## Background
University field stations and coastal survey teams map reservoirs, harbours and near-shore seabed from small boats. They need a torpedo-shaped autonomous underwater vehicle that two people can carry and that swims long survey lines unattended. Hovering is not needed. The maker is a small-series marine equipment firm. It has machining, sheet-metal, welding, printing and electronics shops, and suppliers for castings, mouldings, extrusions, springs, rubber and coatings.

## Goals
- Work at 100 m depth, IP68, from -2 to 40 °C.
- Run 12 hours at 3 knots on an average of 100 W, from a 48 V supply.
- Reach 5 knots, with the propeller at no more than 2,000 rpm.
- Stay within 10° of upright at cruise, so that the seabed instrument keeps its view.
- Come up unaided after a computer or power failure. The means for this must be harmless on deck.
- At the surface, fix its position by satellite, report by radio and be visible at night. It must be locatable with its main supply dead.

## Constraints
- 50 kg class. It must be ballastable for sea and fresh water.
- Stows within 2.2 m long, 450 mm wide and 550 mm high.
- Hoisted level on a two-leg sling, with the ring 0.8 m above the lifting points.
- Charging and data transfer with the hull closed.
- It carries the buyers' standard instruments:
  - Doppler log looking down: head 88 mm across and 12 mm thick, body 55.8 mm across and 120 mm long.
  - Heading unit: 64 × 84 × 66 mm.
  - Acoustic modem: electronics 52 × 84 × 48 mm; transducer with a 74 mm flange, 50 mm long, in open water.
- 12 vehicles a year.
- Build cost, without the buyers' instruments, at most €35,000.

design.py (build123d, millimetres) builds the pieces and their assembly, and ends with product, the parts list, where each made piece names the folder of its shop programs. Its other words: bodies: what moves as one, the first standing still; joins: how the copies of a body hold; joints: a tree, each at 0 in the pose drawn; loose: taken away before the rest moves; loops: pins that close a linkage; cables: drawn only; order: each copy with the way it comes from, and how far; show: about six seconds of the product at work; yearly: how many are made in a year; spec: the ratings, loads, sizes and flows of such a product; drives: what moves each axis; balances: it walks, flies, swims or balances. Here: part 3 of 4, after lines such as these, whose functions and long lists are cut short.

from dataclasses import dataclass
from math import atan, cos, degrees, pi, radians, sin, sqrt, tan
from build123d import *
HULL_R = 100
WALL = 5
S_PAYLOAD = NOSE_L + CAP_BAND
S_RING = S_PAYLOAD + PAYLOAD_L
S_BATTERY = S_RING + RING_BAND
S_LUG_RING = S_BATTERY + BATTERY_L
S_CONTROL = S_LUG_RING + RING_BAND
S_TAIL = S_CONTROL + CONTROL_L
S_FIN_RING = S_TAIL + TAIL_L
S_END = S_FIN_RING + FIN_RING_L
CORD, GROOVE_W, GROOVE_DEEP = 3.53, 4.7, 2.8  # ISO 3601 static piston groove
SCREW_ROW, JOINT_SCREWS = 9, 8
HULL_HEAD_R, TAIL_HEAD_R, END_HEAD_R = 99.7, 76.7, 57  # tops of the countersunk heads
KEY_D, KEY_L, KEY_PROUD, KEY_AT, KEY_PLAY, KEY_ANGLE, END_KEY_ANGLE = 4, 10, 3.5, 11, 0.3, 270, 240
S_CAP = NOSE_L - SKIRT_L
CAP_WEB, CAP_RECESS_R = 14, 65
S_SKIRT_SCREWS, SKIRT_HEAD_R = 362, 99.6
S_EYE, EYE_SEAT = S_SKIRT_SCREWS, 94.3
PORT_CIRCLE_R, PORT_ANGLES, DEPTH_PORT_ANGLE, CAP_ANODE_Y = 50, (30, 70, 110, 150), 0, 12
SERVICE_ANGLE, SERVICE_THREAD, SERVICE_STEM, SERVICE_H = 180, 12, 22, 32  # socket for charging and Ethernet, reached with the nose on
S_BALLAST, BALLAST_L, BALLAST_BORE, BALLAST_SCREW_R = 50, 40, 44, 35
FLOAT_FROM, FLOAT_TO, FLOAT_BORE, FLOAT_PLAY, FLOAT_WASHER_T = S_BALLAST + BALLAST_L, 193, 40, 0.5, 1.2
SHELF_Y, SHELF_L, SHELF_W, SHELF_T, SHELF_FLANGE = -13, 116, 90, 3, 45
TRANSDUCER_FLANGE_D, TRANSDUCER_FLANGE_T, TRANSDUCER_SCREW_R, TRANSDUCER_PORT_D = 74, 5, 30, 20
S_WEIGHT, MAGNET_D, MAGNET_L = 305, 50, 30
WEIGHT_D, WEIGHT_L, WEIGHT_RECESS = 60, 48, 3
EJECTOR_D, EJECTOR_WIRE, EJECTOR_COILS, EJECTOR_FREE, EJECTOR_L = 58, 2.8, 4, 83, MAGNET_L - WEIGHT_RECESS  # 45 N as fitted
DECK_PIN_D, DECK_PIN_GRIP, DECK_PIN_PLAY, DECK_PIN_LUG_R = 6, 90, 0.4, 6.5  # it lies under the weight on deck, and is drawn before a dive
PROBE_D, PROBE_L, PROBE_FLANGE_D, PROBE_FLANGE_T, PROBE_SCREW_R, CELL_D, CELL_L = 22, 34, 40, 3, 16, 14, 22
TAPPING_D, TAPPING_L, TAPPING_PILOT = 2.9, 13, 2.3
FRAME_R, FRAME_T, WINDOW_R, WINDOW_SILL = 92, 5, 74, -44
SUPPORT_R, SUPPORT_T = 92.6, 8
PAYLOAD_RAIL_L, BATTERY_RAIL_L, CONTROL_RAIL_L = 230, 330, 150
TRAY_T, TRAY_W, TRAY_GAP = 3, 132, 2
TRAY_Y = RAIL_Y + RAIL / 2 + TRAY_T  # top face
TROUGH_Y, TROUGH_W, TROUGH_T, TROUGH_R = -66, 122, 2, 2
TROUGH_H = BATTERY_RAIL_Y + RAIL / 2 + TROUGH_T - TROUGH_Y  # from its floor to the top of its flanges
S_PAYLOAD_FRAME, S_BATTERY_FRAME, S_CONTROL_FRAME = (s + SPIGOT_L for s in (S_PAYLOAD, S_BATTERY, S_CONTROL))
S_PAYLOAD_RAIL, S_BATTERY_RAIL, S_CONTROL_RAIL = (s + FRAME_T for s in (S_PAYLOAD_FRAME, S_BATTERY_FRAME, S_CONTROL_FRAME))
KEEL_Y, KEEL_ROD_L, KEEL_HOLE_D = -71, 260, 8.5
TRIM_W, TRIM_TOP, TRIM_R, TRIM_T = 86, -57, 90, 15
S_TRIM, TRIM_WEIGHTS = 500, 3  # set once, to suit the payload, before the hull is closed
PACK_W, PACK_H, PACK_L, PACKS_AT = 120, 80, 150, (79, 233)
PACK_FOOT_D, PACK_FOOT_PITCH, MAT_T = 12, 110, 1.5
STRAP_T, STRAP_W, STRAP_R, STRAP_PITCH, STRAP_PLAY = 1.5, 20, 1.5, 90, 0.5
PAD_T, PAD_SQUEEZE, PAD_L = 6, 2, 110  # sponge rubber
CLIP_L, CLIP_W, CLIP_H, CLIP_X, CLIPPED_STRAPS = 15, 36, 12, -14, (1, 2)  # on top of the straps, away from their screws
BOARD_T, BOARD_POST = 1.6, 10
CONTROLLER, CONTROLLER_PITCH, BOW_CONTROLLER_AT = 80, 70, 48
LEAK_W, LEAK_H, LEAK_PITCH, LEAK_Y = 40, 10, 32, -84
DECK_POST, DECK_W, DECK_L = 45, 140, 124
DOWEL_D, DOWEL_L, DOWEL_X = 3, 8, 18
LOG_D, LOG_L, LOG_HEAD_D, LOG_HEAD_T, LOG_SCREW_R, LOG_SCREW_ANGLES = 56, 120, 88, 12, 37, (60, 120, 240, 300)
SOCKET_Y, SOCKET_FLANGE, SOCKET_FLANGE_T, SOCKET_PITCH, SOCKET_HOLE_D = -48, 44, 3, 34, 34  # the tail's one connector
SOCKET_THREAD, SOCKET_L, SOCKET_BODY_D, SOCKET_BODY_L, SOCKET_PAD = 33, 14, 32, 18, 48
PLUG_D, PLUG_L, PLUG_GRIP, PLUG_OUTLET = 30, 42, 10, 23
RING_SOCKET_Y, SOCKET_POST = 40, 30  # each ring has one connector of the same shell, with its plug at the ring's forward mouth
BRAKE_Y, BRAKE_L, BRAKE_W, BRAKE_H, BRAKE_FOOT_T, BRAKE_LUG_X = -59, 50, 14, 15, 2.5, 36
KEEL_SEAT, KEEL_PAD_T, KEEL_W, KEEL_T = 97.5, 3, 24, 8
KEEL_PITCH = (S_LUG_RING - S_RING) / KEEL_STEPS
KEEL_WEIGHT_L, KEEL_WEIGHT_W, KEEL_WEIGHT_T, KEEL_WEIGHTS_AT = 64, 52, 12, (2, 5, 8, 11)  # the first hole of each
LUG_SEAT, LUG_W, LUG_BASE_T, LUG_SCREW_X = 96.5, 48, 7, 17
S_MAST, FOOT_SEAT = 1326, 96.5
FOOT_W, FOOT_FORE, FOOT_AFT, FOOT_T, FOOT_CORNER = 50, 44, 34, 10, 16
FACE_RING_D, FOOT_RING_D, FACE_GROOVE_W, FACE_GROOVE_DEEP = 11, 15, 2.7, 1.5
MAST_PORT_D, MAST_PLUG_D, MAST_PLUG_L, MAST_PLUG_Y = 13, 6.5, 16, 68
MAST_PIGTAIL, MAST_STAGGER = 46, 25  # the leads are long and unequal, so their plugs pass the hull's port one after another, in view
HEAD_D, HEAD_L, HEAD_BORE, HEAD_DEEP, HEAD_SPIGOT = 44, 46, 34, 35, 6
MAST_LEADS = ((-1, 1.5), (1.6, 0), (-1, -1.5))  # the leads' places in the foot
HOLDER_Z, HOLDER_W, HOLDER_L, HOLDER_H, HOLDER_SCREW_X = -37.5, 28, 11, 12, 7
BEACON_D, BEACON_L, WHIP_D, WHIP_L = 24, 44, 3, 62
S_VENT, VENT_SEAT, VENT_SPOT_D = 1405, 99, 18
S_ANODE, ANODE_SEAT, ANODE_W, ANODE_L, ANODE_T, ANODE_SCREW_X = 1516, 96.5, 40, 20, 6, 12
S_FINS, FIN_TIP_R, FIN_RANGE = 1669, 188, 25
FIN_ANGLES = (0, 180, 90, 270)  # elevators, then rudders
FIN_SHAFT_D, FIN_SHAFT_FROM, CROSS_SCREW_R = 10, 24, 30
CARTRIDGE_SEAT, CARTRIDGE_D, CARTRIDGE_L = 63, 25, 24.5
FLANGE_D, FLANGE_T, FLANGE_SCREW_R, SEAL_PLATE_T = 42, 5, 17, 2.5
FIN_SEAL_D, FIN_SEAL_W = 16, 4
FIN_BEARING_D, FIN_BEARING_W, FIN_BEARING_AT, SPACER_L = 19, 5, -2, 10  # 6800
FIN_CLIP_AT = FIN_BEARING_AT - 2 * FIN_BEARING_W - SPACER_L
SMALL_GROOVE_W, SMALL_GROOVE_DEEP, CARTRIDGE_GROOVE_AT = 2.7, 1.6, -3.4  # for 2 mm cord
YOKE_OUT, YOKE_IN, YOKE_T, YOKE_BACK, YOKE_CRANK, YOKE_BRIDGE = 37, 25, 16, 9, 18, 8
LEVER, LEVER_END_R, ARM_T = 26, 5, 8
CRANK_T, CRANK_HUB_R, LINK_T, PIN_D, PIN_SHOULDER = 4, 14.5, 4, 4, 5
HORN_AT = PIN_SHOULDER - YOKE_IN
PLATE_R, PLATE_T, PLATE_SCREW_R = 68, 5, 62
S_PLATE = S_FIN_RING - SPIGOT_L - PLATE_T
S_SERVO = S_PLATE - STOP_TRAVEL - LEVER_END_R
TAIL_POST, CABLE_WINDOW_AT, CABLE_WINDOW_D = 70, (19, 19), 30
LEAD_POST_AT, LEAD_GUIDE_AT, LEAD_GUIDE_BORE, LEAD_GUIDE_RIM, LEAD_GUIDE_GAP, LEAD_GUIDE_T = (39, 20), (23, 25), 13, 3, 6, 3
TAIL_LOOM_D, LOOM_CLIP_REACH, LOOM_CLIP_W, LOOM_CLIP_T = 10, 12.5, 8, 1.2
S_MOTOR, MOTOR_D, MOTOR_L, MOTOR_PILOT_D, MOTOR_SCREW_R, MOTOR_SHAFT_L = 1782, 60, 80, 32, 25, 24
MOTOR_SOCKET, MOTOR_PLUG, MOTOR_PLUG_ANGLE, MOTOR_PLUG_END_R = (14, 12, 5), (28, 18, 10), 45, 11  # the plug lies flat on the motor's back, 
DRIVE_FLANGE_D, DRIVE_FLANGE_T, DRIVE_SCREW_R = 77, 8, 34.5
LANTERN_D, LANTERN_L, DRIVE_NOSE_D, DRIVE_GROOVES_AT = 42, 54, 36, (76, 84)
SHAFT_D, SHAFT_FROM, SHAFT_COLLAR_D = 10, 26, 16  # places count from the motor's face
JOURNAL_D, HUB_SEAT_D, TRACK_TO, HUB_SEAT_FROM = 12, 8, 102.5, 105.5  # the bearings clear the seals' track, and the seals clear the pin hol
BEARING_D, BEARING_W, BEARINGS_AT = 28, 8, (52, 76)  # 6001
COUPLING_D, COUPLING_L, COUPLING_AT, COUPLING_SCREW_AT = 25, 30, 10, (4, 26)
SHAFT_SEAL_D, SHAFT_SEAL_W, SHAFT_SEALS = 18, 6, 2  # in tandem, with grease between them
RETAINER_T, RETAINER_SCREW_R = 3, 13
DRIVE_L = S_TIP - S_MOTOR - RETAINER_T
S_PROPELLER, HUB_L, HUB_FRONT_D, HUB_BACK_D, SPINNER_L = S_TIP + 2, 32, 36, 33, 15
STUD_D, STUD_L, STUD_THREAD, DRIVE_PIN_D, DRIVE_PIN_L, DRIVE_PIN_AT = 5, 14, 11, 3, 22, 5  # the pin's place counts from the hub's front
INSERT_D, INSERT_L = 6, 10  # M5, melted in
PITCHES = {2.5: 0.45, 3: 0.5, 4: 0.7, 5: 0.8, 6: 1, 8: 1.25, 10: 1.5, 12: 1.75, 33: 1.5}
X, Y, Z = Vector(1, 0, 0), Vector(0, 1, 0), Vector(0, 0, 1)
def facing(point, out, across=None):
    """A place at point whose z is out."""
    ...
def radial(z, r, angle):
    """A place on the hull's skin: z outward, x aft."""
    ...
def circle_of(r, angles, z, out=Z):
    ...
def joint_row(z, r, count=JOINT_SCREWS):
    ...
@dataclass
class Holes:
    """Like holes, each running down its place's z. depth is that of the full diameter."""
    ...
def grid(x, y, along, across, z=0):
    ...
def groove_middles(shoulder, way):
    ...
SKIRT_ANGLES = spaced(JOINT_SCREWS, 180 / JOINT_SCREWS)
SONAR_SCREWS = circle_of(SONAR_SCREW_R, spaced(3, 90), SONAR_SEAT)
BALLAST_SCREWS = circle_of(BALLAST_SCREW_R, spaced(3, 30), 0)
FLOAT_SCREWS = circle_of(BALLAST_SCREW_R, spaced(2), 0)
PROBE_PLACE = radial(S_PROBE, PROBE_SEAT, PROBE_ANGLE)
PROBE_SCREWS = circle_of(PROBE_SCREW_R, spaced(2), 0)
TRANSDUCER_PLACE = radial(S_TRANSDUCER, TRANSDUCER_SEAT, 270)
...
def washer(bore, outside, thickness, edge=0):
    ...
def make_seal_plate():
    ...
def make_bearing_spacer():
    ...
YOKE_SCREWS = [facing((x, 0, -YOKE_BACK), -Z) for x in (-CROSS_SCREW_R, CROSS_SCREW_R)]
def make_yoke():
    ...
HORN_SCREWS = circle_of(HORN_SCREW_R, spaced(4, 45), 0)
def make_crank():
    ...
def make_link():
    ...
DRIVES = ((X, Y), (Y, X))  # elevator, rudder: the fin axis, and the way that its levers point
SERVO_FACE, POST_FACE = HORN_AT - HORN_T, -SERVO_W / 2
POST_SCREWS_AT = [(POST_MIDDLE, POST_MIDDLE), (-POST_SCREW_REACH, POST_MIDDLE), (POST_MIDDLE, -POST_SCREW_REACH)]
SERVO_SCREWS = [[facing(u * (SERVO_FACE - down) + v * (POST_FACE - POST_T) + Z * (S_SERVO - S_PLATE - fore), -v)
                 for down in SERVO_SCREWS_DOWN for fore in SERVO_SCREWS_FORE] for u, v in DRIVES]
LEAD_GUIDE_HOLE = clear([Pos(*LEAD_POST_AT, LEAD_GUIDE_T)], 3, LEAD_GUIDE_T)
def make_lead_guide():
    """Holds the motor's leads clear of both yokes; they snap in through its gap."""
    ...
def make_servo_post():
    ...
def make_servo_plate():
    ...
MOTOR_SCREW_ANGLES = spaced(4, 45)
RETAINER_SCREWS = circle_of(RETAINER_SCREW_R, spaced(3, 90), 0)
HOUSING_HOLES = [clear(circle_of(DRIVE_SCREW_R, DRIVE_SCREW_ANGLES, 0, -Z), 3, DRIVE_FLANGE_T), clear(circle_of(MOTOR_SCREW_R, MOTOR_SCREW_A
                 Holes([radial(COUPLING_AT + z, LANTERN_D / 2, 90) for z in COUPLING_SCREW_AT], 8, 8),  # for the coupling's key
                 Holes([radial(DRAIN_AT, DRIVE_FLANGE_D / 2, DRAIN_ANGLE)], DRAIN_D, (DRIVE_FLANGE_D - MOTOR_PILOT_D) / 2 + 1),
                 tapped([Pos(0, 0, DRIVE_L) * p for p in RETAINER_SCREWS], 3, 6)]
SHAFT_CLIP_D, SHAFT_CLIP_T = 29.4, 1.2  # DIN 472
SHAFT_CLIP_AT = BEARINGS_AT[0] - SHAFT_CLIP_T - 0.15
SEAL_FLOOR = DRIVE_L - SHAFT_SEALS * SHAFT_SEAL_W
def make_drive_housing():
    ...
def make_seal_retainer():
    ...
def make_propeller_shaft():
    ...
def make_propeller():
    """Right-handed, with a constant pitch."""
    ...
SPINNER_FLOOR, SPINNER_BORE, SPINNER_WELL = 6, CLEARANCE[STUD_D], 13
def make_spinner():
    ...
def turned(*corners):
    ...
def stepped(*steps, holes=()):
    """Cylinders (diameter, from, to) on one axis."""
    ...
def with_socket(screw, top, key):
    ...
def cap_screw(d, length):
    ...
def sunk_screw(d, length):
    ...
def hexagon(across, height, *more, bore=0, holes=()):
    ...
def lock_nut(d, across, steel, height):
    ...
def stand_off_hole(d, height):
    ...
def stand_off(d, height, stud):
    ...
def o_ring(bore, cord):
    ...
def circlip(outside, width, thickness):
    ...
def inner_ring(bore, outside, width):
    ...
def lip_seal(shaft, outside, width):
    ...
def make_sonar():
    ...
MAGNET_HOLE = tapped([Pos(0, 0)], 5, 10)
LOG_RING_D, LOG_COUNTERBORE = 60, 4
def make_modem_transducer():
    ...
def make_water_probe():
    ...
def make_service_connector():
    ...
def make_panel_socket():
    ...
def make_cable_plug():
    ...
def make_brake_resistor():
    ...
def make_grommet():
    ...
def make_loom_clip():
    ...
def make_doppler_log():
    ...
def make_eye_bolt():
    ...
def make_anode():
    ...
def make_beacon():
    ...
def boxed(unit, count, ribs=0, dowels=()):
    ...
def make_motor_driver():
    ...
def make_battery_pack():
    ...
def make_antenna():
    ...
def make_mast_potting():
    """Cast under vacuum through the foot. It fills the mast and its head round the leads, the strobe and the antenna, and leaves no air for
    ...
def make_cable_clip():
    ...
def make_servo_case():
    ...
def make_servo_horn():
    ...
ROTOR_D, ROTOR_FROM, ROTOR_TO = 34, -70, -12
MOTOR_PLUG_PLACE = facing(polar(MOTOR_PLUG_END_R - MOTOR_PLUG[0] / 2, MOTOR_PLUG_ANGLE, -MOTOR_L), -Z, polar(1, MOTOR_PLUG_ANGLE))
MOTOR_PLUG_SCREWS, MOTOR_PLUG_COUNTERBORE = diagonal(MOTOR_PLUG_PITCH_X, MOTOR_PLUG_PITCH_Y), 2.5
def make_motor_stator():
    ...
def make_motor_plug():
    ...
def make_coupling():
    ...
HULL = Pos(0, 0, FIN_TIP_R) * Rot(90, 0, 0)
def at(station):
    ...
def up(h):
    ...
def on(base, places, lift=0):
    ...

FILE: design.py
def under(base, places, thickness=TRAY_T):
    """Screws that go up through a plate from below."""
    return [base * p * up(-thickness) * Rot(180, 0, 0) for p in places]


FRAMES = [at(s) for s in (S_PAYLOAD_FRAME, S_BATTERY_FRAME, S_CONTROL_FRAME)]
SUPPORTS = [at(S_PAYLOAD_RAIL + PAYLOAD_RAIL_L), at(S_BATTERY_RAIL + BATTERY_RAIL_L)]
PAYLOAD_TRAY, BATTERY_TRAY, CONTROL_TRAY = (facing((0, y, s), Y) for y, s in ((TRAY_Y, S_PAYLOAD_RAIL), (TROUGH_Y, S_BATTERY_RAIL), (TRAY_Y, S_CONTROL_RAIL)))
SOCKET_PLATE = at(S_CONTROL_RAIL + CONTROL_RAIL_L)
TAIL_SOCKET = SOCKET_PLATE * SOCKET_PLACE
RING_SOCKETS = [frame * RING_SOCKET_PLACE * up(SOCKET_POST) for frame in FRAMES[1:]]
BRAKE = FRAMES[2] * BRAKE_PLACE
KEEL = at(S_RING) * KEEL_PLACE * up(KEEL_PAD_T)
KEEL_WEIGHTS = [KEEL * Pos((k + 0.5) * KEEL_PITCH, 0, KEEL_T) for k in KEEL_WEIGHTS_AT]
MAGNET = at(S_CAP) * MAGNET_SCREW * up(-SHELF_T)
SERVICE = at(S_CAP) * SERVICE_PORT
ANODES = [*on(at(S_TAIL), ANODE_PLACES), at(S_CAP) * CAP_ANODE]

KEYS = [(S_CAP, CAP_KEY), *[(s, key) for s in (S_RING, S_LUG_RING) for key in RING_KEYS], (S_TAIL, TAIL_KEY), *[(S_FIN_RING, key) for key in FIN_RING_KEYS]]
S_LEAD_GUIDE = S_PLATE + PLATE_T + TAIL_POST
DECK = CONTROL_TRAY * up(DECK_POST + TRAY_T)
BOW_BOARD = PAYLOAD_TRAY * Pos(BOW_CONTROLLER_AT, 0, BOARD_POST)
POWER_BOARD = CONTROL_TRAY * Pos(CONTROL_RAIL_L / 2, 0, BOARD_POST)
TAIL_BOARD = facing((0, 0, S_PLATE - TAIL_POST), -Z, Y)
LOOM_CLIP = TAIL_BOARD * CONTROLLER_SCREWS[-1] * up(BOARD_T) * Rot(0, 0, 45)  # under one of the board's screws
LEAK_PROBES = [frame * Pos(0, LEAK_Y, FRAME_T) for frame in FRAMES] + [at(S_FIN_RING) * TAIL_LEAK_PLACE]
LOG = at(S_PAYLOAD) * LOG_PORT
FOOT = at(S_CONTROL) * FOOT_PLACE
MAST = FOOT * FOOT_TOP
HOLDER = MAST * Pos(HOLDER_Z, 0)
FINS = [radial(S_FINS, 0, a) for a in FIN_ANGLES]
CARTRIDGES = [fin * up(CARTRIDGE_SEAT) for fin in FINS]
YOKES = [facing(Z * S_FINS, u.cross(v), u) for u, v in DRIVES]
SERVOS = [facing(u * SERVO_FACE + Z * S_SERVO, u) for u, v in DRIVES]
CRANKS = [facing(u * HORN_AT + Z * S_SERVO, u, v) for u, v in DRIVES]
LINKS = [facing(u * (HORN_AT - (PIN_SHOULDER + LINK_T) / 2) + v * LEVER + Z * S_SERVO, u) for u, v in DRIVES]
DRIVE = at(S_MOTOR)
HULL_JOINTS = [(S_PAYLOAD, 1), (S_RING, -1), (S_BATTERY, 1), (S_LUG_RING, -1), (S_CONTROL, 1), (S_TAIL, -1)]
NUT_T = 9.2
CONNECTOR_L, STEM_L = 46, 20
STRAP_TOP = TROUGH_Y + TROUGH_H + STRAP_H + STRAP_T
S_CLIPS = [S_BATTERY_RAIL + STRAPS_AT[k] for k in CLIPPED_STRAPS]
MAST_PLUGS = [facing((6 * x, MAST_PLUG_Y, S_MAST + MAST_PIGTAIL + k * MAST_STAGGER + MAST_PLUG_L), -Z) for k, (z, x) in enumerate(MAST_LEADS)]

PLACES = {
    "Nose fairing": [at(0)],
    "Nose float": [at(FLOAT_FROM)],
    "Nose weight": [at(S_BALLAST)],
    "Nose insert": on(at(S_BALLAST), BALLAST_SCREWS) + on(TRANSDUCER_PLACE, TRANSDUCER_SCREWS),
    "Nose weight screw": on(at(S_BALLAST), BALLAST_SCREWS, BALLAST_L - 0.2),
    "Float sleeve": on(at(FLOAT_FROM), FLOAT_SCREWS),
    "Float washer": on(at(FLOAT_TO), FLOAT_SCREWS),
    "Float screw": on(at(FLOAT_TO), FLOAT_SCREWS, FLOAT_WASHER_T),
    "Obstacle sonar": [at(0)],
    "Sonar screw": on(at(0), SONAR_SCREWS, 4),
    "Fairing screw": [radial(S_SKIRT_SCREWS, SKIRT_HEAD_R, a) for a in SKIRT_ANGLES],
    "Front cap": [at(S_CAP)],
    "Recovery eye": [radial(S_EYE, EYE_SEAT, 90)],
    "Bulkhead connector": circle_of(PORT_CIRCLE_R, PORT_ANGLES, S_CAP, -Z),
    "Depth sensor": circle_of(PORT_CIRCLE_R, [DEPTH_PORT_ANGLE], S_CAP, -Z),
    "Service connector": [SERVICE],
    "Service nut": under(SERVICE, [Pos()], CAP_WEB),
    "Sensor shelf": [at(S_CAP)],
    "Shelf screw": on(at(S_CAP), SHELF_SCREWS, SHELF_T),
    "Modem transducer": [TRANSDUCER_PLACE],
    "Transducer screw": on(TRANSDUCER_PLACE, TRANSDUCER_SCREWS, TRANSDUCER_FLANGE_T),
    "Holding magnet": [MAGNET],
    "Magnet screw": [at(S_CAP) * MAGNET_SCREW],
    "Weight guide": [MAGNET],
    "Guide screw": on(MAGNET, GUIDE_SCREWS, SHELF_T),
    "Ejector spring": [MAGNET * up(-EJECTOR_L)],
    "Drop weight": [MAGNET * up(-EJECTOR_L - WEIGHT_L)],
    "Deck pin": [DECK_PIN_PLACE],
    "Release timer": [at(S_CAP) * TIMER_PLACE],
    "Timer screw": under(at(S_CAP) * TIMER_PLACE, TIMER.screws, SHELF_T),
    "Water probe": [PROBE_PLACE],
    "Probe screw": on(PROBE_PLACE, PROBE_SCREWS, PROBE_FLANGE_T),

    "Payload tube": [at(S_PAYLOAD)],
    "Joint ring": [at(S_RING)],
    "Battery tube": [at(S_BATTERY)],
    "Lug ring": [at(S_LUG_RING)],
    "Control tube": [at(S_CONTROL)],
    "Tail cone": [at(S_TAIL)],
    "Fin ring": [at(S_FIN_RING)],
    "End cone": [at(S_END)],
    "Key pin": [at(s) * key.places[0] * up(KEY_PROUD - KEY_L) for s, key in KEYS],
    "Hull O-ring": [at(z) for s, way in HULL_JOINTS for z in groove_middles(s, way)],
    "Tail O-ring": [at(z) for z in groove_middles(S_FIN_RING, -1)],
    "End O-ring": [at(z) for z in groove_middles(S_END, 1)],
    "Hull screw": [p for s, way in HULL_JOINTS for p in joint_row(s + way * SCREW_ROW, HULL_HEAD_R)] + joint_row(S_FIN_RING - SCREW_ROW, TAIL_HEAD_R),
    "End cone screw": joint_row(S_END + SCREW_ROW, END_HEAD_R, END_SCREWS),
    "Doppler log": [LOG],
    "Log O-ring": [LOG * up(FACE_GROOVE_DEEP / 2)],
    "Log screw": on(LOG, LOG_SCREWS, LOG_HEAD_T - LOG_COUNTERBORE),
    "Vent plug": [at(S_CONTROL) * VENT_PLACE],
    "Vent nut": [radial(S_VENT, sqrt((HULL_R - WALL) ** 2 - 8**2), 90) * up(-5)],
    "Anode": ANODES,
    "Anode screw": [p for anode in ANODES for p in on(anode, ANODE_SCREWS, ANODE_T)],
    "Keel pad": [at(s) * KEEL_PLACE for s in (S_RING, S_LUG_RING)],
    "Keel rail": [KEEL],
    "Keel rail screw": on(KEEL, KEEL_RAIL_SCREWS, -0.2),
    "Keel weight": KEEL_WEIGHTS,
    "Keel weight screw": [p for weight in KEEL_WEIGHTS for p in on(weight, KEEL_WEIGHT_HOLES.places)],

    "Chassis frame": FRAMES,
    "Frame screw": [p for frame in FRAMES for p in on(frame, FRAME_HOLES[0].places)],
    "Chassis support": SUPPORTS,
    "Payload rail": rail_ends(S_PAYLOAD_RAIL, Z, 0),
    "Battery rail": rail_ends(S_BATTERY_RAIL, Z, 1),
    "Control rail": rail_ends(S_CONTROL_RAIL, Z, 2),
    "Rail screw": [p for k, frame in enumerate(FRAMES) for p in on(frame, rail_ends(0, -Z, k), -0.1)],
    "Support screw": [p for k, support in enumerate(SUPPORTS) for p in on(support, rail_ends(SUPPORT_T, Z, k), -0.1)],
    "Payload tray": [PAYLOAD_TRAY],
    "Battery tray": [BATTERY_TRAY],
    "Control tray": [CONTROL_TRAY],
    "Tray screw": on(PAYLOAD_TRAY, tray_screws(PAYLOAD_RAIL_L), -0.05),
    "Keel rod": [facing((0, KEEL_Y, S_PAYLOAD_FRAME - NUT_T - 2), -Z)],
    "Keel nut": [facing((0, KEEL_Y, s), way) for s, way in ((S_PAYLOAD_FRAME, -Z), (S_PAYLOAD_RAIL, Z), (S_TRIM, -Z), (S_TRIM + TRIM_WEIGHTS * TRIM_T, Z))],
    "Trim weight": [at(S_TRIM + k * TRIM_T) for k in range(TRIM_WEIGHTS)],
    "Attitude unit": [PAYLOAD_TRAY * Pos(*ATTITUDE.at)],
    "Dowel": on(PAYLOAD_TRAY, DOWELS, -TRAY_T),
    "Acoustic modem": [PAYLOAD_TRAY * Pos(*MODEM.at)],
    "Unit screw": under(PAYLOAD_TRAY, ATTITUDE.screws + MODEM.screws) + on(CONTROL_TRAY, DRIVER.screws),
    "Battery mat": on(BATTERY_TRAY, [Pos(x, 0) for x in PACKS_AT]),
    "Battery pack": on(BATTERY_TRAY, [Pos(x, 0) for x in PACKS_AT], MAT_T),
    "Strap pad": on(BATTERY_TRAY, [Pos(x, 0) for x in STRAPS_AT], MAT_T + PACK_H - PAD_SQUEEZE / 2),
    "Battery strap": on(BATTERY_TRAY, [Pos(x, 0) for x in STRAPS_AT], TROUGH_H),
    "Strap screw": on(BATTERY_TRAY, STRAP_SCREWS, STRAP_T),
    "Cable clip": [facing((CLIP_X, STRAP_TOP, s), Y) for s in S_CLIPS],
    "Socket post": [p for place in RING_SOCKETS for p in on(place, SOCKET_SCREWS, -SOCKET_POST)],
    "Ring socket": RING_SOCKETS,
    "Ring socket screw": [p for place in RING_SOCKETS for p in on(place, SOCKET_SCREWS, SOCKET_FLANGE_T)],
    "Ring plug": [place * up(SOCKET_FLANGE_T + SOCKET_L) for place in RING_SOCKETS],
    "Brake resistor": [BRAKE],
    "Resistor screw": on(BRAKE, BRAKE_SCREWS, BRAKE_FOOT_T),
    "Motor driver": under(CONTROL_TRAY, [Pos(*DRIVER.at)]),
    "Socket plate": [SOCKET_PLATE],
    "Socket plate screw": on(SOCKET_PLATE, SOCKET_PLATE_HOLES[0].places),
    "Tail socket": [TAIL_SOCKET],
    "Socket screw": on(TAIL_SOCKET, SOCKET_SCREWS, SOCKET_FLANGE_T),
    "Tail plug": [TAIL_SOCKET * up(SOCKET_FLANGE_T + SOCKET_L)],
    "Deck post": on(CONTROL_TRAY, tray_screws(CONTROL_RAIL_L)),
    "Upper deck": [DECK],
    "Deck screw": on(DECK, tray_screws(CONTROL_RAIL_L)),
    "Mission computer": [DECK * Pos(*COMPUTER.at)],
    "Radio modem": [DECK * Pos(*RADIO.at)],
    "Satellite receiver": [DECK * Pos(*RECEIVER.at)],
    "Magnetic switch": [DECK * Pos(*SWITCH.at)],
    "Module screw": under(DECK, COMPUTER.screws + RADIO.screws + RECEIVER.screws + SWITCH.screws),
    "Board post": on(PAYLOAD_TRAY, BOW_POSTS) + on(CONTROL_TRAY, POWER_POSTS),
    "Tail post": on(TAIL_BOARD, CONTROLLER_SCREWS, -TAIL_POST) + [Pos(*LEAD_POST_AT, S_PLATE + PLATE_T)],
    "Lead guide": [at(S_LEAD_GUIDE)],
    "Lead guide screw": on(at(S_LEAD_GUIDE), LEAD_GUIDE_HOLE.places),
    "Controller board": [BOW_BOARD, TAIL_BOARD],
    "Power board": [POWER_BOARD],
    "Leak probe": LEAK_PROBES,
    "Grommet": [FRAMES[1] * Pos(0, KEEL_Y)],
    "Board screw": on(BOW_BOARD, CONTROLLER_SCREWS, BOARD_T) + on(POWER_BOARD, POWER_SCREWS, BOARD_T) + on(TAIL_BOARD, CONTROLLER_SCREWS[:-1], BOARD_T),
    "Loom clip": [LOOM_CLIP],
    "Loom clip screw": [LOOM_CLIP * up(LOOM_CLIP_T)],
    "Leak probe screw": [p for probe in LEAK_PROBES for p in on(probe, LEAK_SCREWS, BOARD_T)],

    "Lifting lug": [at(S_LUG_RING) * LUG_PLACE],
    "Lug screw": on(at(S_LUG_RING) * LUG_PLACE, LUG_SCREWS, LUG_BASE_T),
    "Mast foot": [FOOT],
    "Foot screw": on(FOOT, FOOT_SCREWS, FOOT_T),
    "Foot O-ring": [FOOT * up(FACE_GROOVE_DEEP / 2)],
    "Mast O-ring": [MAST * up(-FACE_GROOVE_DEEP / 2)],
    "Mast potting": [MAST],
    "Mast plug": MAST_PLUGS,
    "Mast": [MAST],
    "Mast insert": under(MAST, MAST_SCREWS, 0),
    "Mast screw": on(FOOT, FOOT_UNDER_HOLES.places, -0.5),
    "Strobe board": [MAST * MAST_TOP * up(HEAD_SPIGOT)],
    "Antenna": [MAST * MAST_TOP * up(HEAD_SPIGOT)],
    "Mast head": [MAST * MAST_TOP],
    "Beacon holder": [HOLDER],
    "Holder screw": on(HOLDER, HOLDER_SCREWS, HOLDER_H),
    "Radio beacon": [HOLDER * BEACON_PLACE],
    "Beacon whip": [HOLDER * BEACON_PLACE * up(BEACON_L)],
    "Beacon screw": under(HOLDER, [BEACON_PLACE], CUP_FLOOR),

    "Elevator fin": FINS[:2],
    "Rudder fin": FINS[2:],
    "Fin shaft": FINS,
    "Fork screw": [p for fin in FINS for p in on(fin, FORK_SCREWS)],
    "Fin cartridge": CARTRIDGES,
    "Cartridge O-ring": [c * up(CARTRIDGE_GROOVE_AT) for c in CARTRIDGES],
    "Fin seal": [c * up(FLANGE_T - FIN_SEAL_W) for c in CARTRIDGES],
    "Seal plate": [c * up(FLANGE_T) for c in CARTRIDGES],
    "Cartridge screw": [p for c in CARTRIDGES for p in on(c, FLANGE_SCREWS, FLANGE_T + SEAL_PLATE_T)],
    "Fin bearing outer ring": [c * up(z) for c in CARTRIDGES for z in (FIN_BEARING_AT - FIN_BEARING_W, FIN_CLIP_AT)],
    "Bearing spacer": [c * up(FIN_CLIP_AT + FIN_BEARING_W) for c in CARTRIDGES],
    "Fin circlip": [c * up(FIN_CLIP_AT - FIN_CLIP_T - 0.1) for c in CARTRIDGES],
    "Yoke": YOKES,
    "Cross screw": [p for yoke in YOKES for p in on(yoke, YOKE_SCREWS)],
    "Link": LINKS,
    "Yoke pin": [facing(u * -YOKE_IN + v * LEVER + Z * S_FINS, u) for u, v in DRIVES],
    "Crank pin": [facing(u * HORN_AT + v * LEVER + Z * S_SERVO, -u) for u, v in DRIVES],
    "Crank": CRANKS,
    "Horn screw": [p for crank in CRANKS for p in on(crank, HORN_SCREWS, CRANK_T)],
    "Servo": SERVOS,
    "Servo horn": SERVOS,
    "Servo screw": [p for screws in SERVO_SCREWS for p in on(at(S_PLATE), screws)],
    "Servo post": [at(S_PLATE)],
    "Post screw": on(at(S_PLATE + PLATE_T), [Pos(*p) for p in POST_SCREWS_AT]),
    "Servo plate": [at(S_PLATE)],
    "Plate screw": circle_of(PLATE_SCREW_R, PLATE_SCREW_ANGLES, S_PLATE, -Z),

    "Drive housing": [DRIVE],
    "Drive O-ring": [DRIVE * up(z) for z in DRIVE_GROOVES_AT],
    "Drive screw": on(DRIVE, HOUSING_HOLES[0].places),
    "Motor stator": [DRIVE],
    "Motor rotor": [DRIVE],
    "Motor screw": circle_of(MOTOR_SCREW_R, MOTOR_SCREW_ANGLES, S_MOTOR + DRIVE_FLANGE_T),
    "Motor plug": [DRIVE * MOTOR_PLUG_PLACE],
    "Motor plug screw": on(DRIVE * MOTOR_PLUG_PLACE, MOTOR_PLUG_SCREWS, MOTOR_PLUG[2] - MOTOR_PLUG_COUNTERBORE),
    "Coupling": [DRIVE * up(COUPLING_AT)],
    "Propeller shaft": [DRIVE],
    "Shaft bearing outer ring": [DRIVE * up(z) for z in BEARINGS_AT],
    "Shaft circlip": [DRIVE * up(SHAFT_CLIP_AT + 0.05)],
    "Shaft seal": [DRIVE * up(SEAL_FLOOR + k * SHAFT_SEAL_W) for k in range(SHAFT_SEALS)],
    "Seal retainer": [DRIVE * up(DRIVE_L)],
    "Retainer screw": on(DRIVE, RETAINER_SCREWS, DRIVE_L + RETAINER_T),
    "Drive pin": [radial(S_PROPELLER + DRIVE_PIN_AT, -DRIVE_PIN_L / 2, 90)],
    "Propeller": [at(S_PROPELLER)],
    "Spinner": [at(S_PROPELLER + HUB_L)],
    "Propeller nut": [at(S_PROPELLER + HUB_L + SPINNER_FLOOR)],
}
PLACES["Fin bearing inner ring"], PLACES["Shaft bearing inner ring"] = PLACES["Fin bearing outer ring"], PLACES["Shaft bearing outer ring"]


def placed(name, piece):
    return [HULL * place * piece for place in PLACES[name]]


if __name__ == "__main__":
    fin, link_pin = make_fin(), with_socket(stepped((3, -4, 0), (PIN_D - 0.04, 0, PIN_SHOULDER), (7, PIN_SHOULDER, PIN_SHOULDER + 3)), PIN_SHOULDER + 3, 2)
    insert = turned((2.5, 0), (INSERT_D / 2, 0), (INSERT_D / 2, -INSERT_L), (2.5, -INSERT_L))
    tapping_screw = with_socket(stepped((TAPPING_D, -TAPPING_L, 0), (5.6, 0, 2.2)), 2.2, 2)
    assembly = Compound(children=[
        *placed("Nose fairing", make_nose_fairing()),  # Nose fairing
        *placed("Nose float", make_nose_float()),  # Nose float
        *placed("Nose weight", make_nose_weight()),  # Nose weight
        *placed("Nose insert", insert),  # Nose insert
        *placed("Nose weight screw", sunk_screw(5, 50)),  # Nose weight screw
        *placed("Float sleeve", make_float_sleeve()),  # Float sleeve
        *placed("Float washer", washer(5.3, 25, FLOAT_WASHER_T)),  # Float washer
        *placed("Float screw", cap_screw(5, 110)),  # Float screw
        *placed("Obstacle sonar", make_sonar()),  # Obstacle sonar
        *placed("Sonar screw", tapping_screw),  # Sonar screw
        *placed("Fairing screw", sunk_screw(4, 12)),  # Fairing screw
        *placed("Front cap", make_front_cap()),  # Front cap
        *placed("Recovery eye", make_eye_bolt()),  # Recovery eye
        *placed("Bulkhead connector", hexagon(16, 8, (10, -STEM_L, 0), (15, 8, CONNECTOR_L - 10), (10, 8, CONNECTOR_L))),  # Bulkhead connector
        *placed("Depth sensor", hexagon(16, 8, (10, -STEM_L, 0), (12, 8, 13))),  # Depth sensor
        *placed("Service connector", make_service_connector()),  # Service connector
        *placed("Service nut", hexagon(18, 6, bore=SERVICE_THREAD)),  # Service nut
        *placed("Sensor shelf", make_sensor_shelf()),  # Sensor shelf
        *placed("Shelf screw", cap_screw(5, 10)),  # Shelf screw
        *placed("Modem transducer", make_modem_transducer()),  # Modem transducer
        *placed("Transducer screw", cap_screw(5, 14)),  # Transducer screw
        *placed("Holding magnet", stepped((MAGNET_D, -MAGNET_L, 0), holes=[MAGNET_HOLE])),  # Holding magnet
        *placed("Magnet screw", cap_screw(5, 10)),  # Magnet screw
        *placed("Weight guide", make_weight_guide()),  # Weight guide
        *placed("Guide screw", tapping_screw),  # Guide screw
        *placed("Ejector spring", make_ejector_spring()),  # Ejector spring
        *placed("Drop weight", make_drop_weight()),  # Drop weight
        *placed("Deck pin", stepped((DECK_PIN_D, -DECK_PIN_GRIP - DECK_PIN_D, 0), (2 * DECK_PIN_D, 0, 22))),  # Deck pin
        *placed("Release timer", boxed(TIMER, 0)),  # Release timer
        *placed("Timer screw", cap_screw(4, 8)),  # Timer screw
        *placed("Water probe", make_water_probe()),  # Water probe
        *placed("Probe screw", tapping_screw),  # Probe screw
        *placed("Payload tube", make_payload_tube()),  # Payload tube
        *placed("Joint ring", make_joint_ring()),  # Joint ring
        *placed("Battery tube", make_battery_tube()),  # Battery tube
        *placed("Lug ring", make_lug_ring()),  # Lug ring
        *placed("Control tube", make_control_tube()),  # Control tube
        *placed("Tail cone", make_tail_cone()),  # Tail cone
        *placed("Fin ring", make_fin_ring()),  # Fin ring
        *placed("End cone", make_end_cone()),  # End cone
        *placed("Key pin", stepped((KEY_D, 0, KEY_L))),  # Key pin
        *placed("Hull O-ring", o_ring(180, CORD)),  # Hull O-ring
        *placed("Tail O-ring", o_ring(134, CORD)),  # Tail O-ring
        *placed("End O-ring", o_ring(90, CORD)),  # End O-ring
        *placed("Hull screw", sunk_screw(5, 14)),  # Hull screw

        *placed("End cone screw", sunk_screw(5, 16)),  # End cone screw
        *placed("Doppler log", make_doppler_log()),  # Doppler log
        *placed("Log O-ring", o_ring(60, 2)),  # Log O-ring
        *placed("Log screw", cap_screw(4, 14)),  # Log screw
        *placed("Vent plug", with_socket(stepped((10, -12, 0), (14, 0, 4)), 4, 5)),  # Vent plug
        *placed("Vent nut", hexagon(16, 5, bore=10)),  # Vent nut
        *placed("Anode", make_anode()),  # Anode
        *placed("Anode screw", sunk_screw(4, 12)),  # Anode screw
        *placed("Keel pad", make_keel_pad()),  # Keel pad
        *placed("Keel rail", make_keel_rail()),  # Keel rail
        *placed("Keel rail screw", sunk_screw(6, 20)),  # Keel rail screw
        *placed("Keel weight", make_keel_weight()),  # Keel weight
        *placed("Keel weight screw", sunk_screw(5, 20)),  # Keel weight screw
        *placed("Chassis frame", make_chassis_frame()),  # Chassis frame
        *placed("Frame screw", cap_screw(4, 12)),  # Frame screw
        *placed("Chassis support", make_chassis_support()),  # Chassis support
        *placed("Payload rail", make_payload_rail()),  # Payload rail
        *placed("Battery rail", make_battery_rail()),  # Battery rail
        *placed("Control rail", make_control_rail()),  # Control rail
        *placed("Rail screw", sunk_screw(5, 16)),  # Rail screw
        *placed("Support screw", sunk_screw(5, 16)),  # Support screw
        *placed("Payload tray", make_payload_tray()),  # Payload tray
        *placed("Battery tray", make_battery_tray()),  # Battery tray
        *placed("Control tray", make_control_tray()),  # Control tray
        *placed("Tray screw", sunk_screw(4, 12)),  # Tray screw
        *placed("Keel rod", stepped((8, -KEEL_ROD_L, 0))),  # Keel rod
        *placed("Keel nut", lock_nut(8, 13, 6.8, NUT_T)),  # Keel nut
        *placed("Trim weight", make_trim_weight()),  # Trim weight
        *placed("Attitude unit", boxed(ATTITUDE, 1, dowels=[Holes([p * Rot(180, 0, 0) for p in grid(0, 0, 0, 2 * DOWEL_X)], DOWEL_D + 0.1, DOWEL_L)])),  # Attitude unit
        *placed("Dowel", stepped((DOWEL_D, 0, DOWEL_L))),  # Dowel
        *placed("Acoustic modem", boxed(MODEM, 2, 6)),  # Acoustic modem
        *placed("Unit screw", cap_screw(4, 8)),  # Unit screw
        *placed("Battery mat", make_battery_mat()),  # Battery mat
        *placed("Battery pack", make_battery_pack()),  # Battery pack
        *placed("Strap pad", make_strap_pad()),  # Strap pad
        *placed("Battery strap", make_battery_strap()),  # Battery strap
        *placed("Strap screw", cap_screw(4, 12)),  # Strap screw
        *placed("Cable clip", make_cable_clip()),  # Cable clip
        *placed("Socket post", stand_off(3, SOCKET_POST, 6)),  # Socket post
        *placed("Ring socket", make_panel_socket()),  # Ring socket
        *placed("Ring socket screw", cap_screw(3, 8)),  # Ring socket screw
        *placed("Ring plug", make_cable_plug()),  # Ring plug
        *placed("Brake resistor", make_brake_resistor()),  # Brake resistor
        *placed("Resistor screw", cap_screw(3, 8)),  # Resistor screw
        *placed("Motor driver", make_motor_driver()),  # Motor driver
        *placed("Socket plate", make_socket_plate()),  # Socket plate
        *placed("Socket plate screw", cap_screw(5, 12)),  # Socket plate screw
        *placed("Tail socket", make_panel_socket()),  # Tail socket
        *placed("Socket screw", cap_screw(3, 6)),  # Socket screw
        *placed("Tail plug", make_cable_plug()),  # Tail plug
        *placed("Deck post", stand_off(4, DECK_POST, 10)),  # Deck post
        *placed("Upper deck", make_upper_deck()),  # Upper deck
        *placed("Deck screw", cap_screw(4, 8)),  # Deck screw
        *placed("Mission computer", boxed(COMPUTER, COMPUTER_SOCKETS, 7)),  # Mission computer
        *placed("Radio modem", boxed(RADIO, 2)),  # Radio modem
        *placed("Satellite receiver", boxed(RECEIVER, 2)),  # Satellite receiver
        *placed("Magnetic switch", boxed(SWITCH, 0)),  # Magnetic switch
        *placed("Module screw", cap_screw(3, 8)),  # Module screw
        *placed("Board post", stand_off(3, BOARD_POST, 6)),  # Board post
        *placed("Tail post", stand_off(3, TAIL_POST, 6)),  # Tail post
        *placed("Lead guide", make_lead_guide()),  # Lead guide
        *placed("Lead guide screw", cap_screw(3, 8)),  # Lead guide screw
        *placed("Controller board", make_controller_board()),  # Controller board
        *placed("Power board", make_power_board()),  # Power board
        *placed("Leak probe", make_leak_probe()),  # Leak probe
        *placed("Grommet", make_grommet()),  # Grommet
        *placed("Board screw", cap_screw(3, 6)),  # Board screw
        *placed("Loom clip", make_loom_clip()),  # Loom clip
        *placed("Loom clip screw", cap_screw(3, 8)),  # Loom clip screw
        *placed("Leak probe screw", cap_screw(3, 6)),  # Leak probe screw
        *placed("Lifting lug", make_lifting_lug()),  # Lifting lug
        *placed("Lug screw", cap_screw(6, 16)),  # Lug screw
        *placed("Mast foot", make_mast_foot()),  # Mast foot
        *placed("Foot screw", cap_screw(4, 16)),  # Foot screw
        *placed("Foot O-ring", o_ring(FOOT_RING_D, 2)),  # Foot O-ring
        *placed("Mast O-ring", o_ring(FACE_RING_D, 2)),  # Mast O-ring
        *placed("Mast potting", make_mast_potting()),  # Mast potting
        *placed("Mast plug", stepped((4, 0, MAST_PLUG_L), (MAST_PLUG_D, 2, MAST_PLUG_L - 2))),  # Mast plug
        *placed("Mast", make_mast()),  # Mast
        *placed("Mast insert", insert),  # Mast insert
        *placed("Mast screw", sunk_screw(5, 16)),  # Mast screw
        *placed("Strobe board", make_strobe_board()),  # Strobe board
        *placed("Antenna", make_antenna()),  # Antenna
        *placed("Mast head", make_mast_head()),  # Mast head
        *placed("Beacon holder", make_beacon_holder()),  # Beacon holder
        *placed("Holder screw", cap_screw(3, 16)),  # Holder screw
        *placed("Radio beacon", make_beacon()),  # Radio beacon
        *placed("Beacon whip", stepped((4, -6, 0), (6, 0, 6), (WHIP_D, 0, WHIP_L))),  # Beacon whip
        *placed("Beacon screw", sunk_screw(4, 12)),  # Beacon screw
        *placed("Elevator fin", fin),  # Elevator fin
        *placed("Rudder fin", fin),  # Rudder fin
        *placed("Fin shaft", make_fin_shaft()),  # Fin shaft
        *placed("Fork screw", sunk_screw(3, 12)),  # Fork screw
        *placed("Fin cartridge", make_fin_cartridge()),  # Fin cartridge
        *placed("Cartridge O-ring", o_ring(21.5, 2)),  # Cartridge O-ring
        *placed("Fin seal", lip_seal(FIN_SHAFT_D, FIN_SEAL_D, FIN_SEAL_W)),  # Fin seal
        *placed("Seal plate", make_seal_plate()),  # Seal plate
        *placed("Cartridge screw", sunk_screw(3, 14)),  # Cartridge screw
        *placed("Fin bearing outer ring", washer(13.3, FIN_BEARING_D, FIN_BEARING_W, 0.3)),  # Fin bearing outer ring
        *placed("Fin bearing inner ring", inner_ring(FIN_SHAFT_D, 12.9, FIN_BEARING_W)),  # Fin bearing inner ring
        *placed("Bearing spacer", make_bearing_spacer()),  # Bearing spacer
        *placed("Fin circlip", circlip(FIN_CLIP_D, 2, FIN_CLIP_T)),  # Fin circlip
        *placed("Yoke", make_yoke()),  # Yoke
        *placed("Cross screw", cap_screw(4, 12)),  # Cross screw
        *placed("Link", make_link()),  # Link
        *placed("Yoke pin", link_pin),  # Yoke pin
        *placed("Crank pin", link_pin),  # Crank pin
        *placed("Crank", make_crank()),  # Crank
        *placed("Horn screw", cap_screw(2.5, 8)),  # Horn screw
        *placed("Servo", make_servo_case()),  # Servo
        *placed("Servo horn", make_servo_horn()),  # Servo horn
        *placed("Servo screw", cap_screw(2.5, 12)),  # Servo screw
        *placed("Servo post", make_servo_post()),  # Servo post
        *placed("Post screw", cap_screw(4, 12)),  # Post screw
        *placed("Servo plate", make_servo_plate()),  # Servo plate
        *placed("Plate screw", cap_screw(4, 12)),  # Plate screw
        *placed("Drive housing", make_drive_housing()),  # Drive housing
        *placed("Drive O-ring", o_ring(32.5, 2)),  # Drive O-ring
        *placed("Drive screw", cap_screw(3, 16)),  # Drive screw
        *placed("Motor stator", make_motor_stator()),  # Motor stator
        *placed("Motor rotor", stepped((SHAFT_D, 4 - MOTOR_L, MOTOR_SHAFT_L), (ROTOR_D, ROTOR_FROM, ROTOR_TO))),  # Motor rotor
        *placed("Motor screw", cap_screw(4, 14)),  # Motor screw
        *placed("Motor plug", make_motor_plug()),  # Motor plug
        *placed("Motor plug screw", cap_screw(2.5, 12)),  # Motor plug screw
        *placed("Coupling", make_coupling()),  # Coupling
        *placed("Propeller shaft", make_propeller_shaft()),  # Propeller shaft
        *placed("Shaft bearing outer ring", washer(17.9, BEARING_D, BEARING_W, 0.3)),  # Shaft bearing outer ring
        *placed("Shaft bearing inner ring", inner_ring(JOURNAL_D, 17.3, BEARING_W)),  # Shaft bearing inner ring
        *placed("Shaft circlip", circlip(SHAFT_CLIP_D, 2.9, SHAFT_CLIP_T)),  # Shaft circlip
        *placed("Shaft seal", lip_seal(SHAFT_D, SHAFT_SEAL_D, SHAFT_SEAL_W)),  # Shaft seal
        *placed("Seal retainer", make_seal_retainer()),  # Seal retainer
        *placed("Retainer screw", sunk_screw(3, 8)),  # Retainer screw
        *placed("Drive pin", stepped((DRIVE_PIN_D, 0, DRIVE_PIN_L))),  # Drive pin
        *placed("Propeller", make_propeller()),  # Propeller
        *placed("Spinner", make_spinner()),  # Spinner
        *placed("Propeller nut", lock_nut(STUD_D, 8, 4.7, 6.2)),  # Propeller nut
    ])


# ================================================================ The product
def copies(name, *numbers):
    return [f"{name}-{k}" for k in numbers or range(1, len(PLACES[name]) + 1)]


def share(name, k, of):
    """The k-th of so many equal shares of a piece's copies."""
    n = len(PLACES[name]) // of
    return copies(name)[k * n:(k + 1) * n]


def point(*xyz):
    return [round(v, 3) for v in (HULL * Pos(Vector(*xyz))).position]


def way(direction):
    return [round(v, 5) for v in Vector(point(direction)) - Vector(point(0, 0, 0))]


def put(what, direction=None, travel=30, **more):
    """Steps that bring copies in from a direction; with none, each along its own z (or against it, with -1)."""
    names, steps = copies(what) if isinstance(what, str) and what in PLACES else [what] if isinstance(what, str) else what, {}
    for name in names:
        if isinstance(direction, Vector):
            along = direction
        else:
            piece, number = name.rsplit("-", 1)
            along = PLACES[piece][int(number) - 1].z_axis.direction * (direction or 1)
        steps.setdefault(tuple(way(along)), []).append(name)
    return [{"put": names, "from": list(along), "travel": travel, **more} for along, names in steps.items()]


def group(name, first, *steps):
    return [{"group": name, "steps": [{"put": [first] if isinstance(first, str) else first}, *[s for some in steps for s in some]]}]


def chassis(k, name):
    return put(f"{name} rail", Z) + put(share("Rail screw", k, 3))


def support(k):
    return put(f"Chassis support-{k + 1}", Z) + put(share("Support screw", k, 2))


def leak_probe(k):
    return put(f"Leak probe-{k + 1}") + put(share("Leak probe screw", k, len(LEAK_PROBES)))


def ring_connector(k):
    return put(share("Socket post", k, 2)) + put(f"Ring socket-{k + 1}") + put(share("Ring socket screw", k, 2))


def keel():
    stack = ["Keel rod-1", *copies("Keel nut", 2, 3), *copies("Trim weight"), "Keel nut-4"]
    return [s for copy in stack for s in put(copy, Z, KEEL_ROD_L)] + put("Keel nut-1")


def hull_rings(k):
    return [s for ring in share("Hull O-ring", k, 6) for s in put(ring, Z * HULL_JOINTS[k][1], 40)]


def hull_screws(k):
    return put(share("Hull screw", k, 7), travel=20)


def cartridge(k):
    """The shaft stands on its head in the press, and a sleeve that bears on both rings drives each bearing down its journal."""
    n = k + 1
    upper, lower = ([f"Fin bearing {ring} ring-{2 * k + j}" for ring in ("outer", "inner")] for j in (1, 2))
    return [*group(f"cartridge body {n}", f"Fin cartridge-{n}", put(f"Fin seal-{n}"), put(f"Cartridge O-ring-{n}", -1)),
            *group(f"cartridge {n}", f"Fin shaft-{n}", put(f"Seal plate-{n}", -1, 55), put(f"@cartridge body {n}", -FINS[k].z_axis.direction, 55),
                   put(upper, -1, 45), put(f"Bearing spacer-{n}", -1, 45), put(lower, -1), put(f"Fin circlip-{n}", -1))]


def servo(k):
    n = k + 1
    return group(f"servo {n}", [f"Servo-{n}", f"Servo horn-{n}"], put(f"Crank-{n}"), put(share("Horn screw", k, 2)))


def yoke(k):
    n = k + 1
    return group(f"yoke {n}", f"Yoke-{n}", put(f"Link-{n}", travel=10), put(f"Yoke pin-{n}", travel=12))


def fin_axis(k):
    """The yoke is held between two ports, and a cartridge goes into each with its shaft's stub sliding into the yoke."""
    u = DRIVES[k][0]
    return [*put(f"@yoke {k + 1}", -Z, 100), *put(f"@cartridge {2 * k + 1}", u, 55), *put(f"@cartridge {2 * k + 2}", -u, 55)]


def keys(*numbers):
    return put(copies("Key pin", *numbers), travel=15)


ORDER = [
    # Propeller drive
    *group("shaft", "Propeller shaft-1", put(["Shaft bearing outer ring-1", "Shaft bearing inner ring-1"], -Z, 45),
           put(["Shaft bearing outer ring-2", "Shaft bearing inner ring-2"], Z, 70)),
    *group("drive", "Drive housing-1", put("@shaft", -Z, 145), put("Shaft circlip", -Z, 60), put("Shaft seal-1", Z, 65), put("Shaft seal-2", Z, 65), put("Seal retainer", Z, 45), put("Retainer screw"),
           put("Coupling", -Z, 45), put(["Motor stator-1", "Motor rotor-1"], -Z), put("Motor screw"), put("Drive O-ring-1", Z, 70), put("Drive O-ring-2", Z, 70)),
    *group("end cone", "End cone-1", put("@drive", -Z, 220), put("Drive screw", travel=100), put("Motor plug"), put("Motor plug screw")),
    # Fins and servos
    *[s for k in range(4) for s in cartridge(k)], *yoke(0), *yoke(1), *servo(0), *servo(1),
    *group("servo carrier", "Servo plate-1", put("Servo post", -Z), put("Post screw"),
           put("@servo 1", -Z, 80), put(share("Servo screw", 0, 2), travel=15), put("@servo 2", -Z, 80), put(share("Servo screw", 1, 2), travel=15),
           put("Tail post-5"), put("Lead guide"), put("Lead guide screw")),
    *group("tail cone", "Tail cone-1", keys(6), hull_rings(5), put(copies("Anode", 1, 2)), put(copies("Anode screw")[:4])),
    *group("tail", "Fin ring-1", keys(7, 8), fin_axis(0), fin_axis(1), put("Cartridge screw", travel=50), put("Cross screw", travel=85),
           put("@servo carrier", -Z, 100), put("Plate screw"), put("Crank pin", travel=12), put(copies("Tail post")[:4]), put("Controller board-2"), put(copies("Board screw")[8:]),
           put("Loom clip"), put("Loom clip screw"),
           put("End O-ring-1", Z, 40), put("End O-ring-2", Z, 40), leak_probe(3), put("@end cone", Z, 60), put("End cone screw", travel=20),
           put("Tail O-ring-1", -Z, 110), put("Tail O-ring-2", -Z, 110), put("@tail cone", -Z, 130), hull_screws(6)),
    # The three chassis
    *group("payload tray", "Payload tray-1", put("Dowel"), put("Attitude unit"), put("Acoustic modem"), put(copies("Unit screw")[:8])),
    *group("payload chassis", "Chassis frame-1", leak_probe(0), chassis(0, "Payload"), keel(), support(0),
           put("@payload tray", Y), put("Tray screw"), put(share("Board post", 0, 2)), put("Controller board-1"), put(copies("Board screw")[:4])),
    *group("battery chassis", "Chassis frame-2", put("Grommet"), leak_probe(1), chassis(1, "Battery"), support(1), put("Battery tray", travel=60), put("Battery mat"),
           put("Battery pack", travel=100), put("Strap pad"), put("Battery strap", travel=100), put("Strap screw"), put("Cable clip"), ring_connector(0)),
    *group("deck", "Upper deck-1", put("Mission computer"), put("Radio modem"), put("Satellite receiver"), put("Magnetic switch"), put("Module screw")),
    *group("control chassis", "Chassis frame-3", leak_probe(2), chassis(2, "Control"), put("Control tray"), put("Deck post"),
           put("Motor driver"), put(copies("Unit screw")[8:]), put(share("Board post", 1, 2)), put("Power board", travel=60), put(copies("Board screw")[4:8]),
           put("@deck", Y), put("Deck screw"), put("Socket plate"), put("Socket plate screw"), put("Tail socket"), put("Socket screw"),
           put("Brake resistor"), put("Resistor screw"), ring_connector(1)),
    # Mast, beacon and nose
    *group("mast", "Mast-1", put("Mast insert"), put("Strobe board"), put("Antenna"), put("Mast head", travel=45), put("Mast O-ring", -Y), put("Mast foot", -Y),
           put("Mast screw"), [{"put": ["Mast potting-1"], "in_place": "poured"}], put("Foot O-ring", -Y)),
    *group("beacon", "Beacon holder-1", put("Radio beacon"), put("Beacon screw"), put("Beacon whip")),
    *group("sensor shelf", "Sensor shelf-1", put("Holding magnet", -Y), put("Magnet screw"),
           put("Release timer"), put("Timer screw"), put("Weight guide", -Y, 40), put("Guide screw")),
    *group("nose", "Nose fairing-1", put("Obstacle sonar", Z, 380), put("Sonar screw", travel=350), put(copies("Nose insert")[:3], travel=330),
           put("Nose weight", Z, 330), put("Nose weight screw", travel=340), put("Nose float", Z, 300), put("Float sleeve", travel=290), put("Float washer", travel=190), put("Float screw", travel=310),
           put("Water probe", travel=45), put("Probe screw"), put(copies("Nose insert")[3:]), put("Modem transducer"), put("Transducer screw", travel=60)),
    *group("control tube", "Control tube-1", put("Vent plug"), put("Vent nut", -Y, 12)),
    *group("joint ring", "Joint ring-1", keys(2, 3), hull_rings(1), hull_rings(2), put("@battery chassis", Z, 70), put(share("Frame screw", 1, 3)), put("Ring plug-1", travel=50)),
    *group("lug ring", "Lug ring-1", keys(4, 5), hull_rings(3), hull_rings(4), put("@control chassis", Z, 70), put(share("Frame screw", 2, 3)), put("Ring plug-2", travel=50)),
    # The hull, from the front cap aft. Each section's leads are laid before its tube goes on, and each ring's plug is mated with the joint still open; left out of the steps
    {"put": ["Front cap-1"]}, *put("Bulkhead connector"), *put("Depth sensor"), *put("Service connector"), *put("Service nut"),
    *put("Anode-3"), *put(copies("Anode screw")[4:]), *keys(1), *hull_rings(0),
    *put("@payload chassis", Z), *put(share("Frame screw", 0, 3)), *put("Payload tube", Z, 300), *hull_screws(0),
    *put("Log O-ring"), *put("Doppler log", travel=135), *put("Log screw"),
    *put("@joint ring", Z, 45), *hull_screws(1), *put("Battery tube", Z, 390), *hull_screws(2),
    *put("@lug ring", Z, 45), *hull_screws(3), *put("Mast plug", Y), *put("@control tube", Z, 200), *hull_screws(4),
    *put("Lifting lug"), *put("Lug screw"), *put("@mast", Y), *put("Foot screw", travel=20), *put("@beacon", Y), *put("Holder screw"),
    *put("Tail plug"), *put("@tail", Z, 45), *hull_screws(5),
    *put("Keel pad"), *put("Keel rail"), *put("Keel rail screw"), *put("Keel weight"), *put("Keel weight screw"),
    *put("@sensor shelf", -Z, 60), *put("Shelf screw", travel=15), *put("Recovery eye"), *put("@nose", -Z, 200), *put("Fairing screw", travel=20),
    *put("Ejector spring", -Y, 90), *put("Drop weight", -Y, 65), *put("Deck pin", travel=110),
    *put("Elevator fin"), *put("Rudder fin"), *put("Fork screw"),
    *put("Drive pin"), *put("Propeller", Z, 55), *put("Spinner", Z), *put("Propeller nut"),
]

ORANGE, RED, DARK_RED, DARK, GREY = "#f85a1e paint", "#e3170d paint", "#8e2440 paint", "#38303a paint", "#9b9d9c paint"
ALUMINIUM, SHEET, STAINLESS = "aluminium 6061-T6", "aluminium 5052-H32", "stainless steel 316"


def made(material, finish, *names, **more):
    return {name: {"folder": name.lower().replace(" ", "_"), "material": material, "finish": finish, **more} for name in names}


def a4(standard, *names):
    return {name: {"bought": standard, "material": STAINLESS, "finish": "stainless steel"} for name in names}


def locked(standard, *names):
    return a4(f"{standard} with thread lock", *names)


def pasted(standard, *names):
    return a4(f"{standard} with zinc anti-seize paste", *names)


def nitrile(size, name):
    return {name: {"bought": f"ORING {size}", "material": "rubber NBR", "finish": "black rubber"}}


def unit(what, grams, finish, *threads, **more):
    return {"bought": what, "grams": grams, "finish": finish, **({"threads": [t for some in threads for t in some]} if threads else {}), **more}


def stud(d, length):
    return [{"male": True, "d": d, "pitch": PITCHES[d], "from": [0, 0, 0], "to": [0, 0, -length]}]


def post(d, height, length, grams):
    return unit(f"hexagon stand-off M{d}x{height}, male and female", grams, "stainless steel", stud(d, length), stand_off_hole(d, height).threads(), material=STAINLESS)


def panel_socket(contacts):
    thread = {"male": True, "d": SOCKET_THREAD, "pitch": PITCHES[SOCKET_THREAD], "from": [0, 0, SOCKET_FLANGE_T + SOCKET_L], "to": [0, 0, SOCKET_FLANGE_T]}
    return unit(f"keyed circular panel socket, {contacts}", 40, "black plastic", [thread])


def cable_plug(contacts):
    thread = {"male": False, "d": SOCKET_THREAD, "pitch": PITCHES[SOCKET_THREAD], "from": [0, 0, -PLUG_GRIP], "to": [0, 0, 0]}
    return unit(f"keyed circular cable plug with coupling ring and side outlet, {contacts}", 40, "black plastic", [thread])


SERVO = "servo actuator 12 V, metal gears 272:1, absolute magnetic encoder, RS-485, 10.6 N m stall"
MOTOR = "brushless motor 48 V 400 W, 1.27 N m, 3000 rpm, with Hall sensors"
PIECES = {
    **made(ALUMINIUM, ORANGE, "Payload tube", "Battery tube", "Control tube", "Tail cone", "End cone"),
    **made(ALUMINIUM, "aluminium", "Front cap", "Joint ring", "Lug ring", "Chassis frame", "Payload rail", "Battery rail", "Control rail", "Servo plate", "Servo post", "Yoke",
           "Drive housing", "Seal retainer", "Fin cartridge", "Seal plate", "Keel pad"),
    **made(ALUMINIUM, ORANGE, "Keel rail"), **made(STAINLESS, ORANGE, "Keel weight"), **made("stainless steel 304", "stainless steel", "Ejector spring"),
    **made(ALUMINIUM, GREY, "Fin ring"), **made(ALUMINIUM, "#241a1c paint", "Mast foot"), **made(ALUMINIUM, "#c43a58 paint", "Spinner"),
    **made(SHEET, "aluminium", "Sensor shelf", "Payload tray", "Battery tray", "Control tray", "Upper deck", "Battery strap", "Socket plate"),
    **made(STAINLESS, "stainless steel", "Nose weight", "Float sleeve", "Lifting lug", "Fin shaft", "Propeller shaft", "Crank", "Bearing spacer"),
    **made("phosphor bronze", "bronze", "Link"), **made("mild steel S235", "zinc steel", "Trim weight"), **made("stainless steel 430", "stainless steel", "Drop weight"),
    **made("PA12", ORANGE, "Nose fairing"), **made("PA12", RED, "Mast"), **made("PA12", DARK_RED, "Propeller"),
    **made("PA12", ORANGE, "Elevator fin", folder="fin"), **made("PA12", DARK, "Rudder fin", folder="fin"),
    **made("PA12", "#e4e2da plastic", "Beacon holder", "Weight guide"), **made("PC", "#ff4a55 translucent plastic", "Mast head"),
    **made("acetal (POM)", "white plastic", "Chassis support", "Lead guide"), **made("foam", "#e8d98a paint", "Nose float"), **made("rubber EPDM", "black rubber", "Battery mat"),
    **made("foam", "black rubber", "Strap pad"),
    **made("FR4", "green", "Power board", "Controller board", "Leak probe", "Strobe board"),

    **locked("ISO4762 M2.5x8", "Horn screw"), **locked("ISO4762 M2.5x12", "Servo screw", "Motor plug screw"), **locked("ISO4762 M3x6", "Socket screw"),
    **locked("ISO4762 M3x8", "Lead guide screw", "Ring socket screw", "Resistor screw", "Loom clip screw"), **locked("ISO4762 M4x8", "Timer screw"), **locked("ISO4762 M5x12", "Socket plate screw"),
    **a4("ISO4762 M3x6", "Board screw", "Leak probe screw"), **a4("ISO4762 M3x8", "Module screw"), **a4("ISO4762 M3x16", "Holder screw"),
    **locked("ISO4762 M3x16", "Drive screw"), **a4("ISO4762 M4x8", "Unit screw", "Deck screw"), **locked("ISO4762 M5x14", "Transducer screw"),
    **a4("ISO4762 M4x12", "Frame screw"), **locked("ISO4762 M4x12", "Cross screw", "Post screw", "Plate screw", "Strap screw"), **a4("ISO4762 M4x14", "Log screw"),
    **locked("ISO4762 M4x14", "Motor screw"), **a4("ISO4762 M4x16", "Foot screw"),
    **locked("ISO4762 M5x10", "Shelf screw", "Magnet screw"), **locked("ISO4762 M5x110", "Float screw"), **locked("ISO4762 M6x16", "Lug screw"),
    **locked("ISO10642 M3x8", "Retainer screw"), **locked("ISO10642 M3x12", "Fork screw"), **a4("ISO10642 M3x14", "Cartridge screw"),
    **a4("ISO10642 M4x12", "Tray screw"), **pasted("ISO10642 M4x12", "Fairing screw", "Anode screw"), **locked("ISO10642 M4x12", "Beacon screw"), **pasted("ISO10642 M5x14", "Hull screw"),
    **pasted("ISO10642 M5x20", "Keel weight screw"), **locked("ISO10642 M6x20", "Keel rail screw"),
    **pasted("ISO10642 M5x16", "End cone screw"), **locked("ISO10642 M5x16", "Rail screw", "Support screw", "Mast screw"),
    **locked("ISO10642 M5x50", "Nose weight screw"),
    **a4(f"TAPPING {TAPPING_D}x{TAPPING_L}", "Sonar screw", "Guide screw", "Probe screw"), **a4(f"ISO2338 {KEY_D}x{KEY_L}", "Key pin"),
    **a4(f"ISO4035 M{SERVICE_THREAD}", "Service nut"), **a4("ISO7040 M8", "Keel nut"), **a4(f"ISO7040 M{STUD_D}", "Propeller nut"), **a4("ISO4035 M10", "Vent nut"),
    **a4(f"ROD M8x{KEEL_ROD_L}", "Keel rod"), **a4(f"ISO2338 {DOWEL_D}x{DOWEL_L}", "Dowel"), **a4(f"ISO2338 {DRIVE_PIN_D}x{DRIVE_PIN_L}", "Drive pin"),
    "Float washer": unit("wide washer 5.3x25x1.2", 4.4, "stainless steel", material=STAINLESS),
    **a4("BEARING 6800", "Fin bearing outer ring", "Fin bearing inner ring"), **a4("BEARING 6001", "Shaft bearing outer ring", "Shaft bearing inner ring"),
    **nitrile(f"180x{CORD}", "Hull O-ring"), **nitrile(f"134x{CORD}", "Tail O-ring"), **nitrile(f"90x{CORD}", "End O-ring"), **nitrile("32.5x2", "Drive O-ring"),
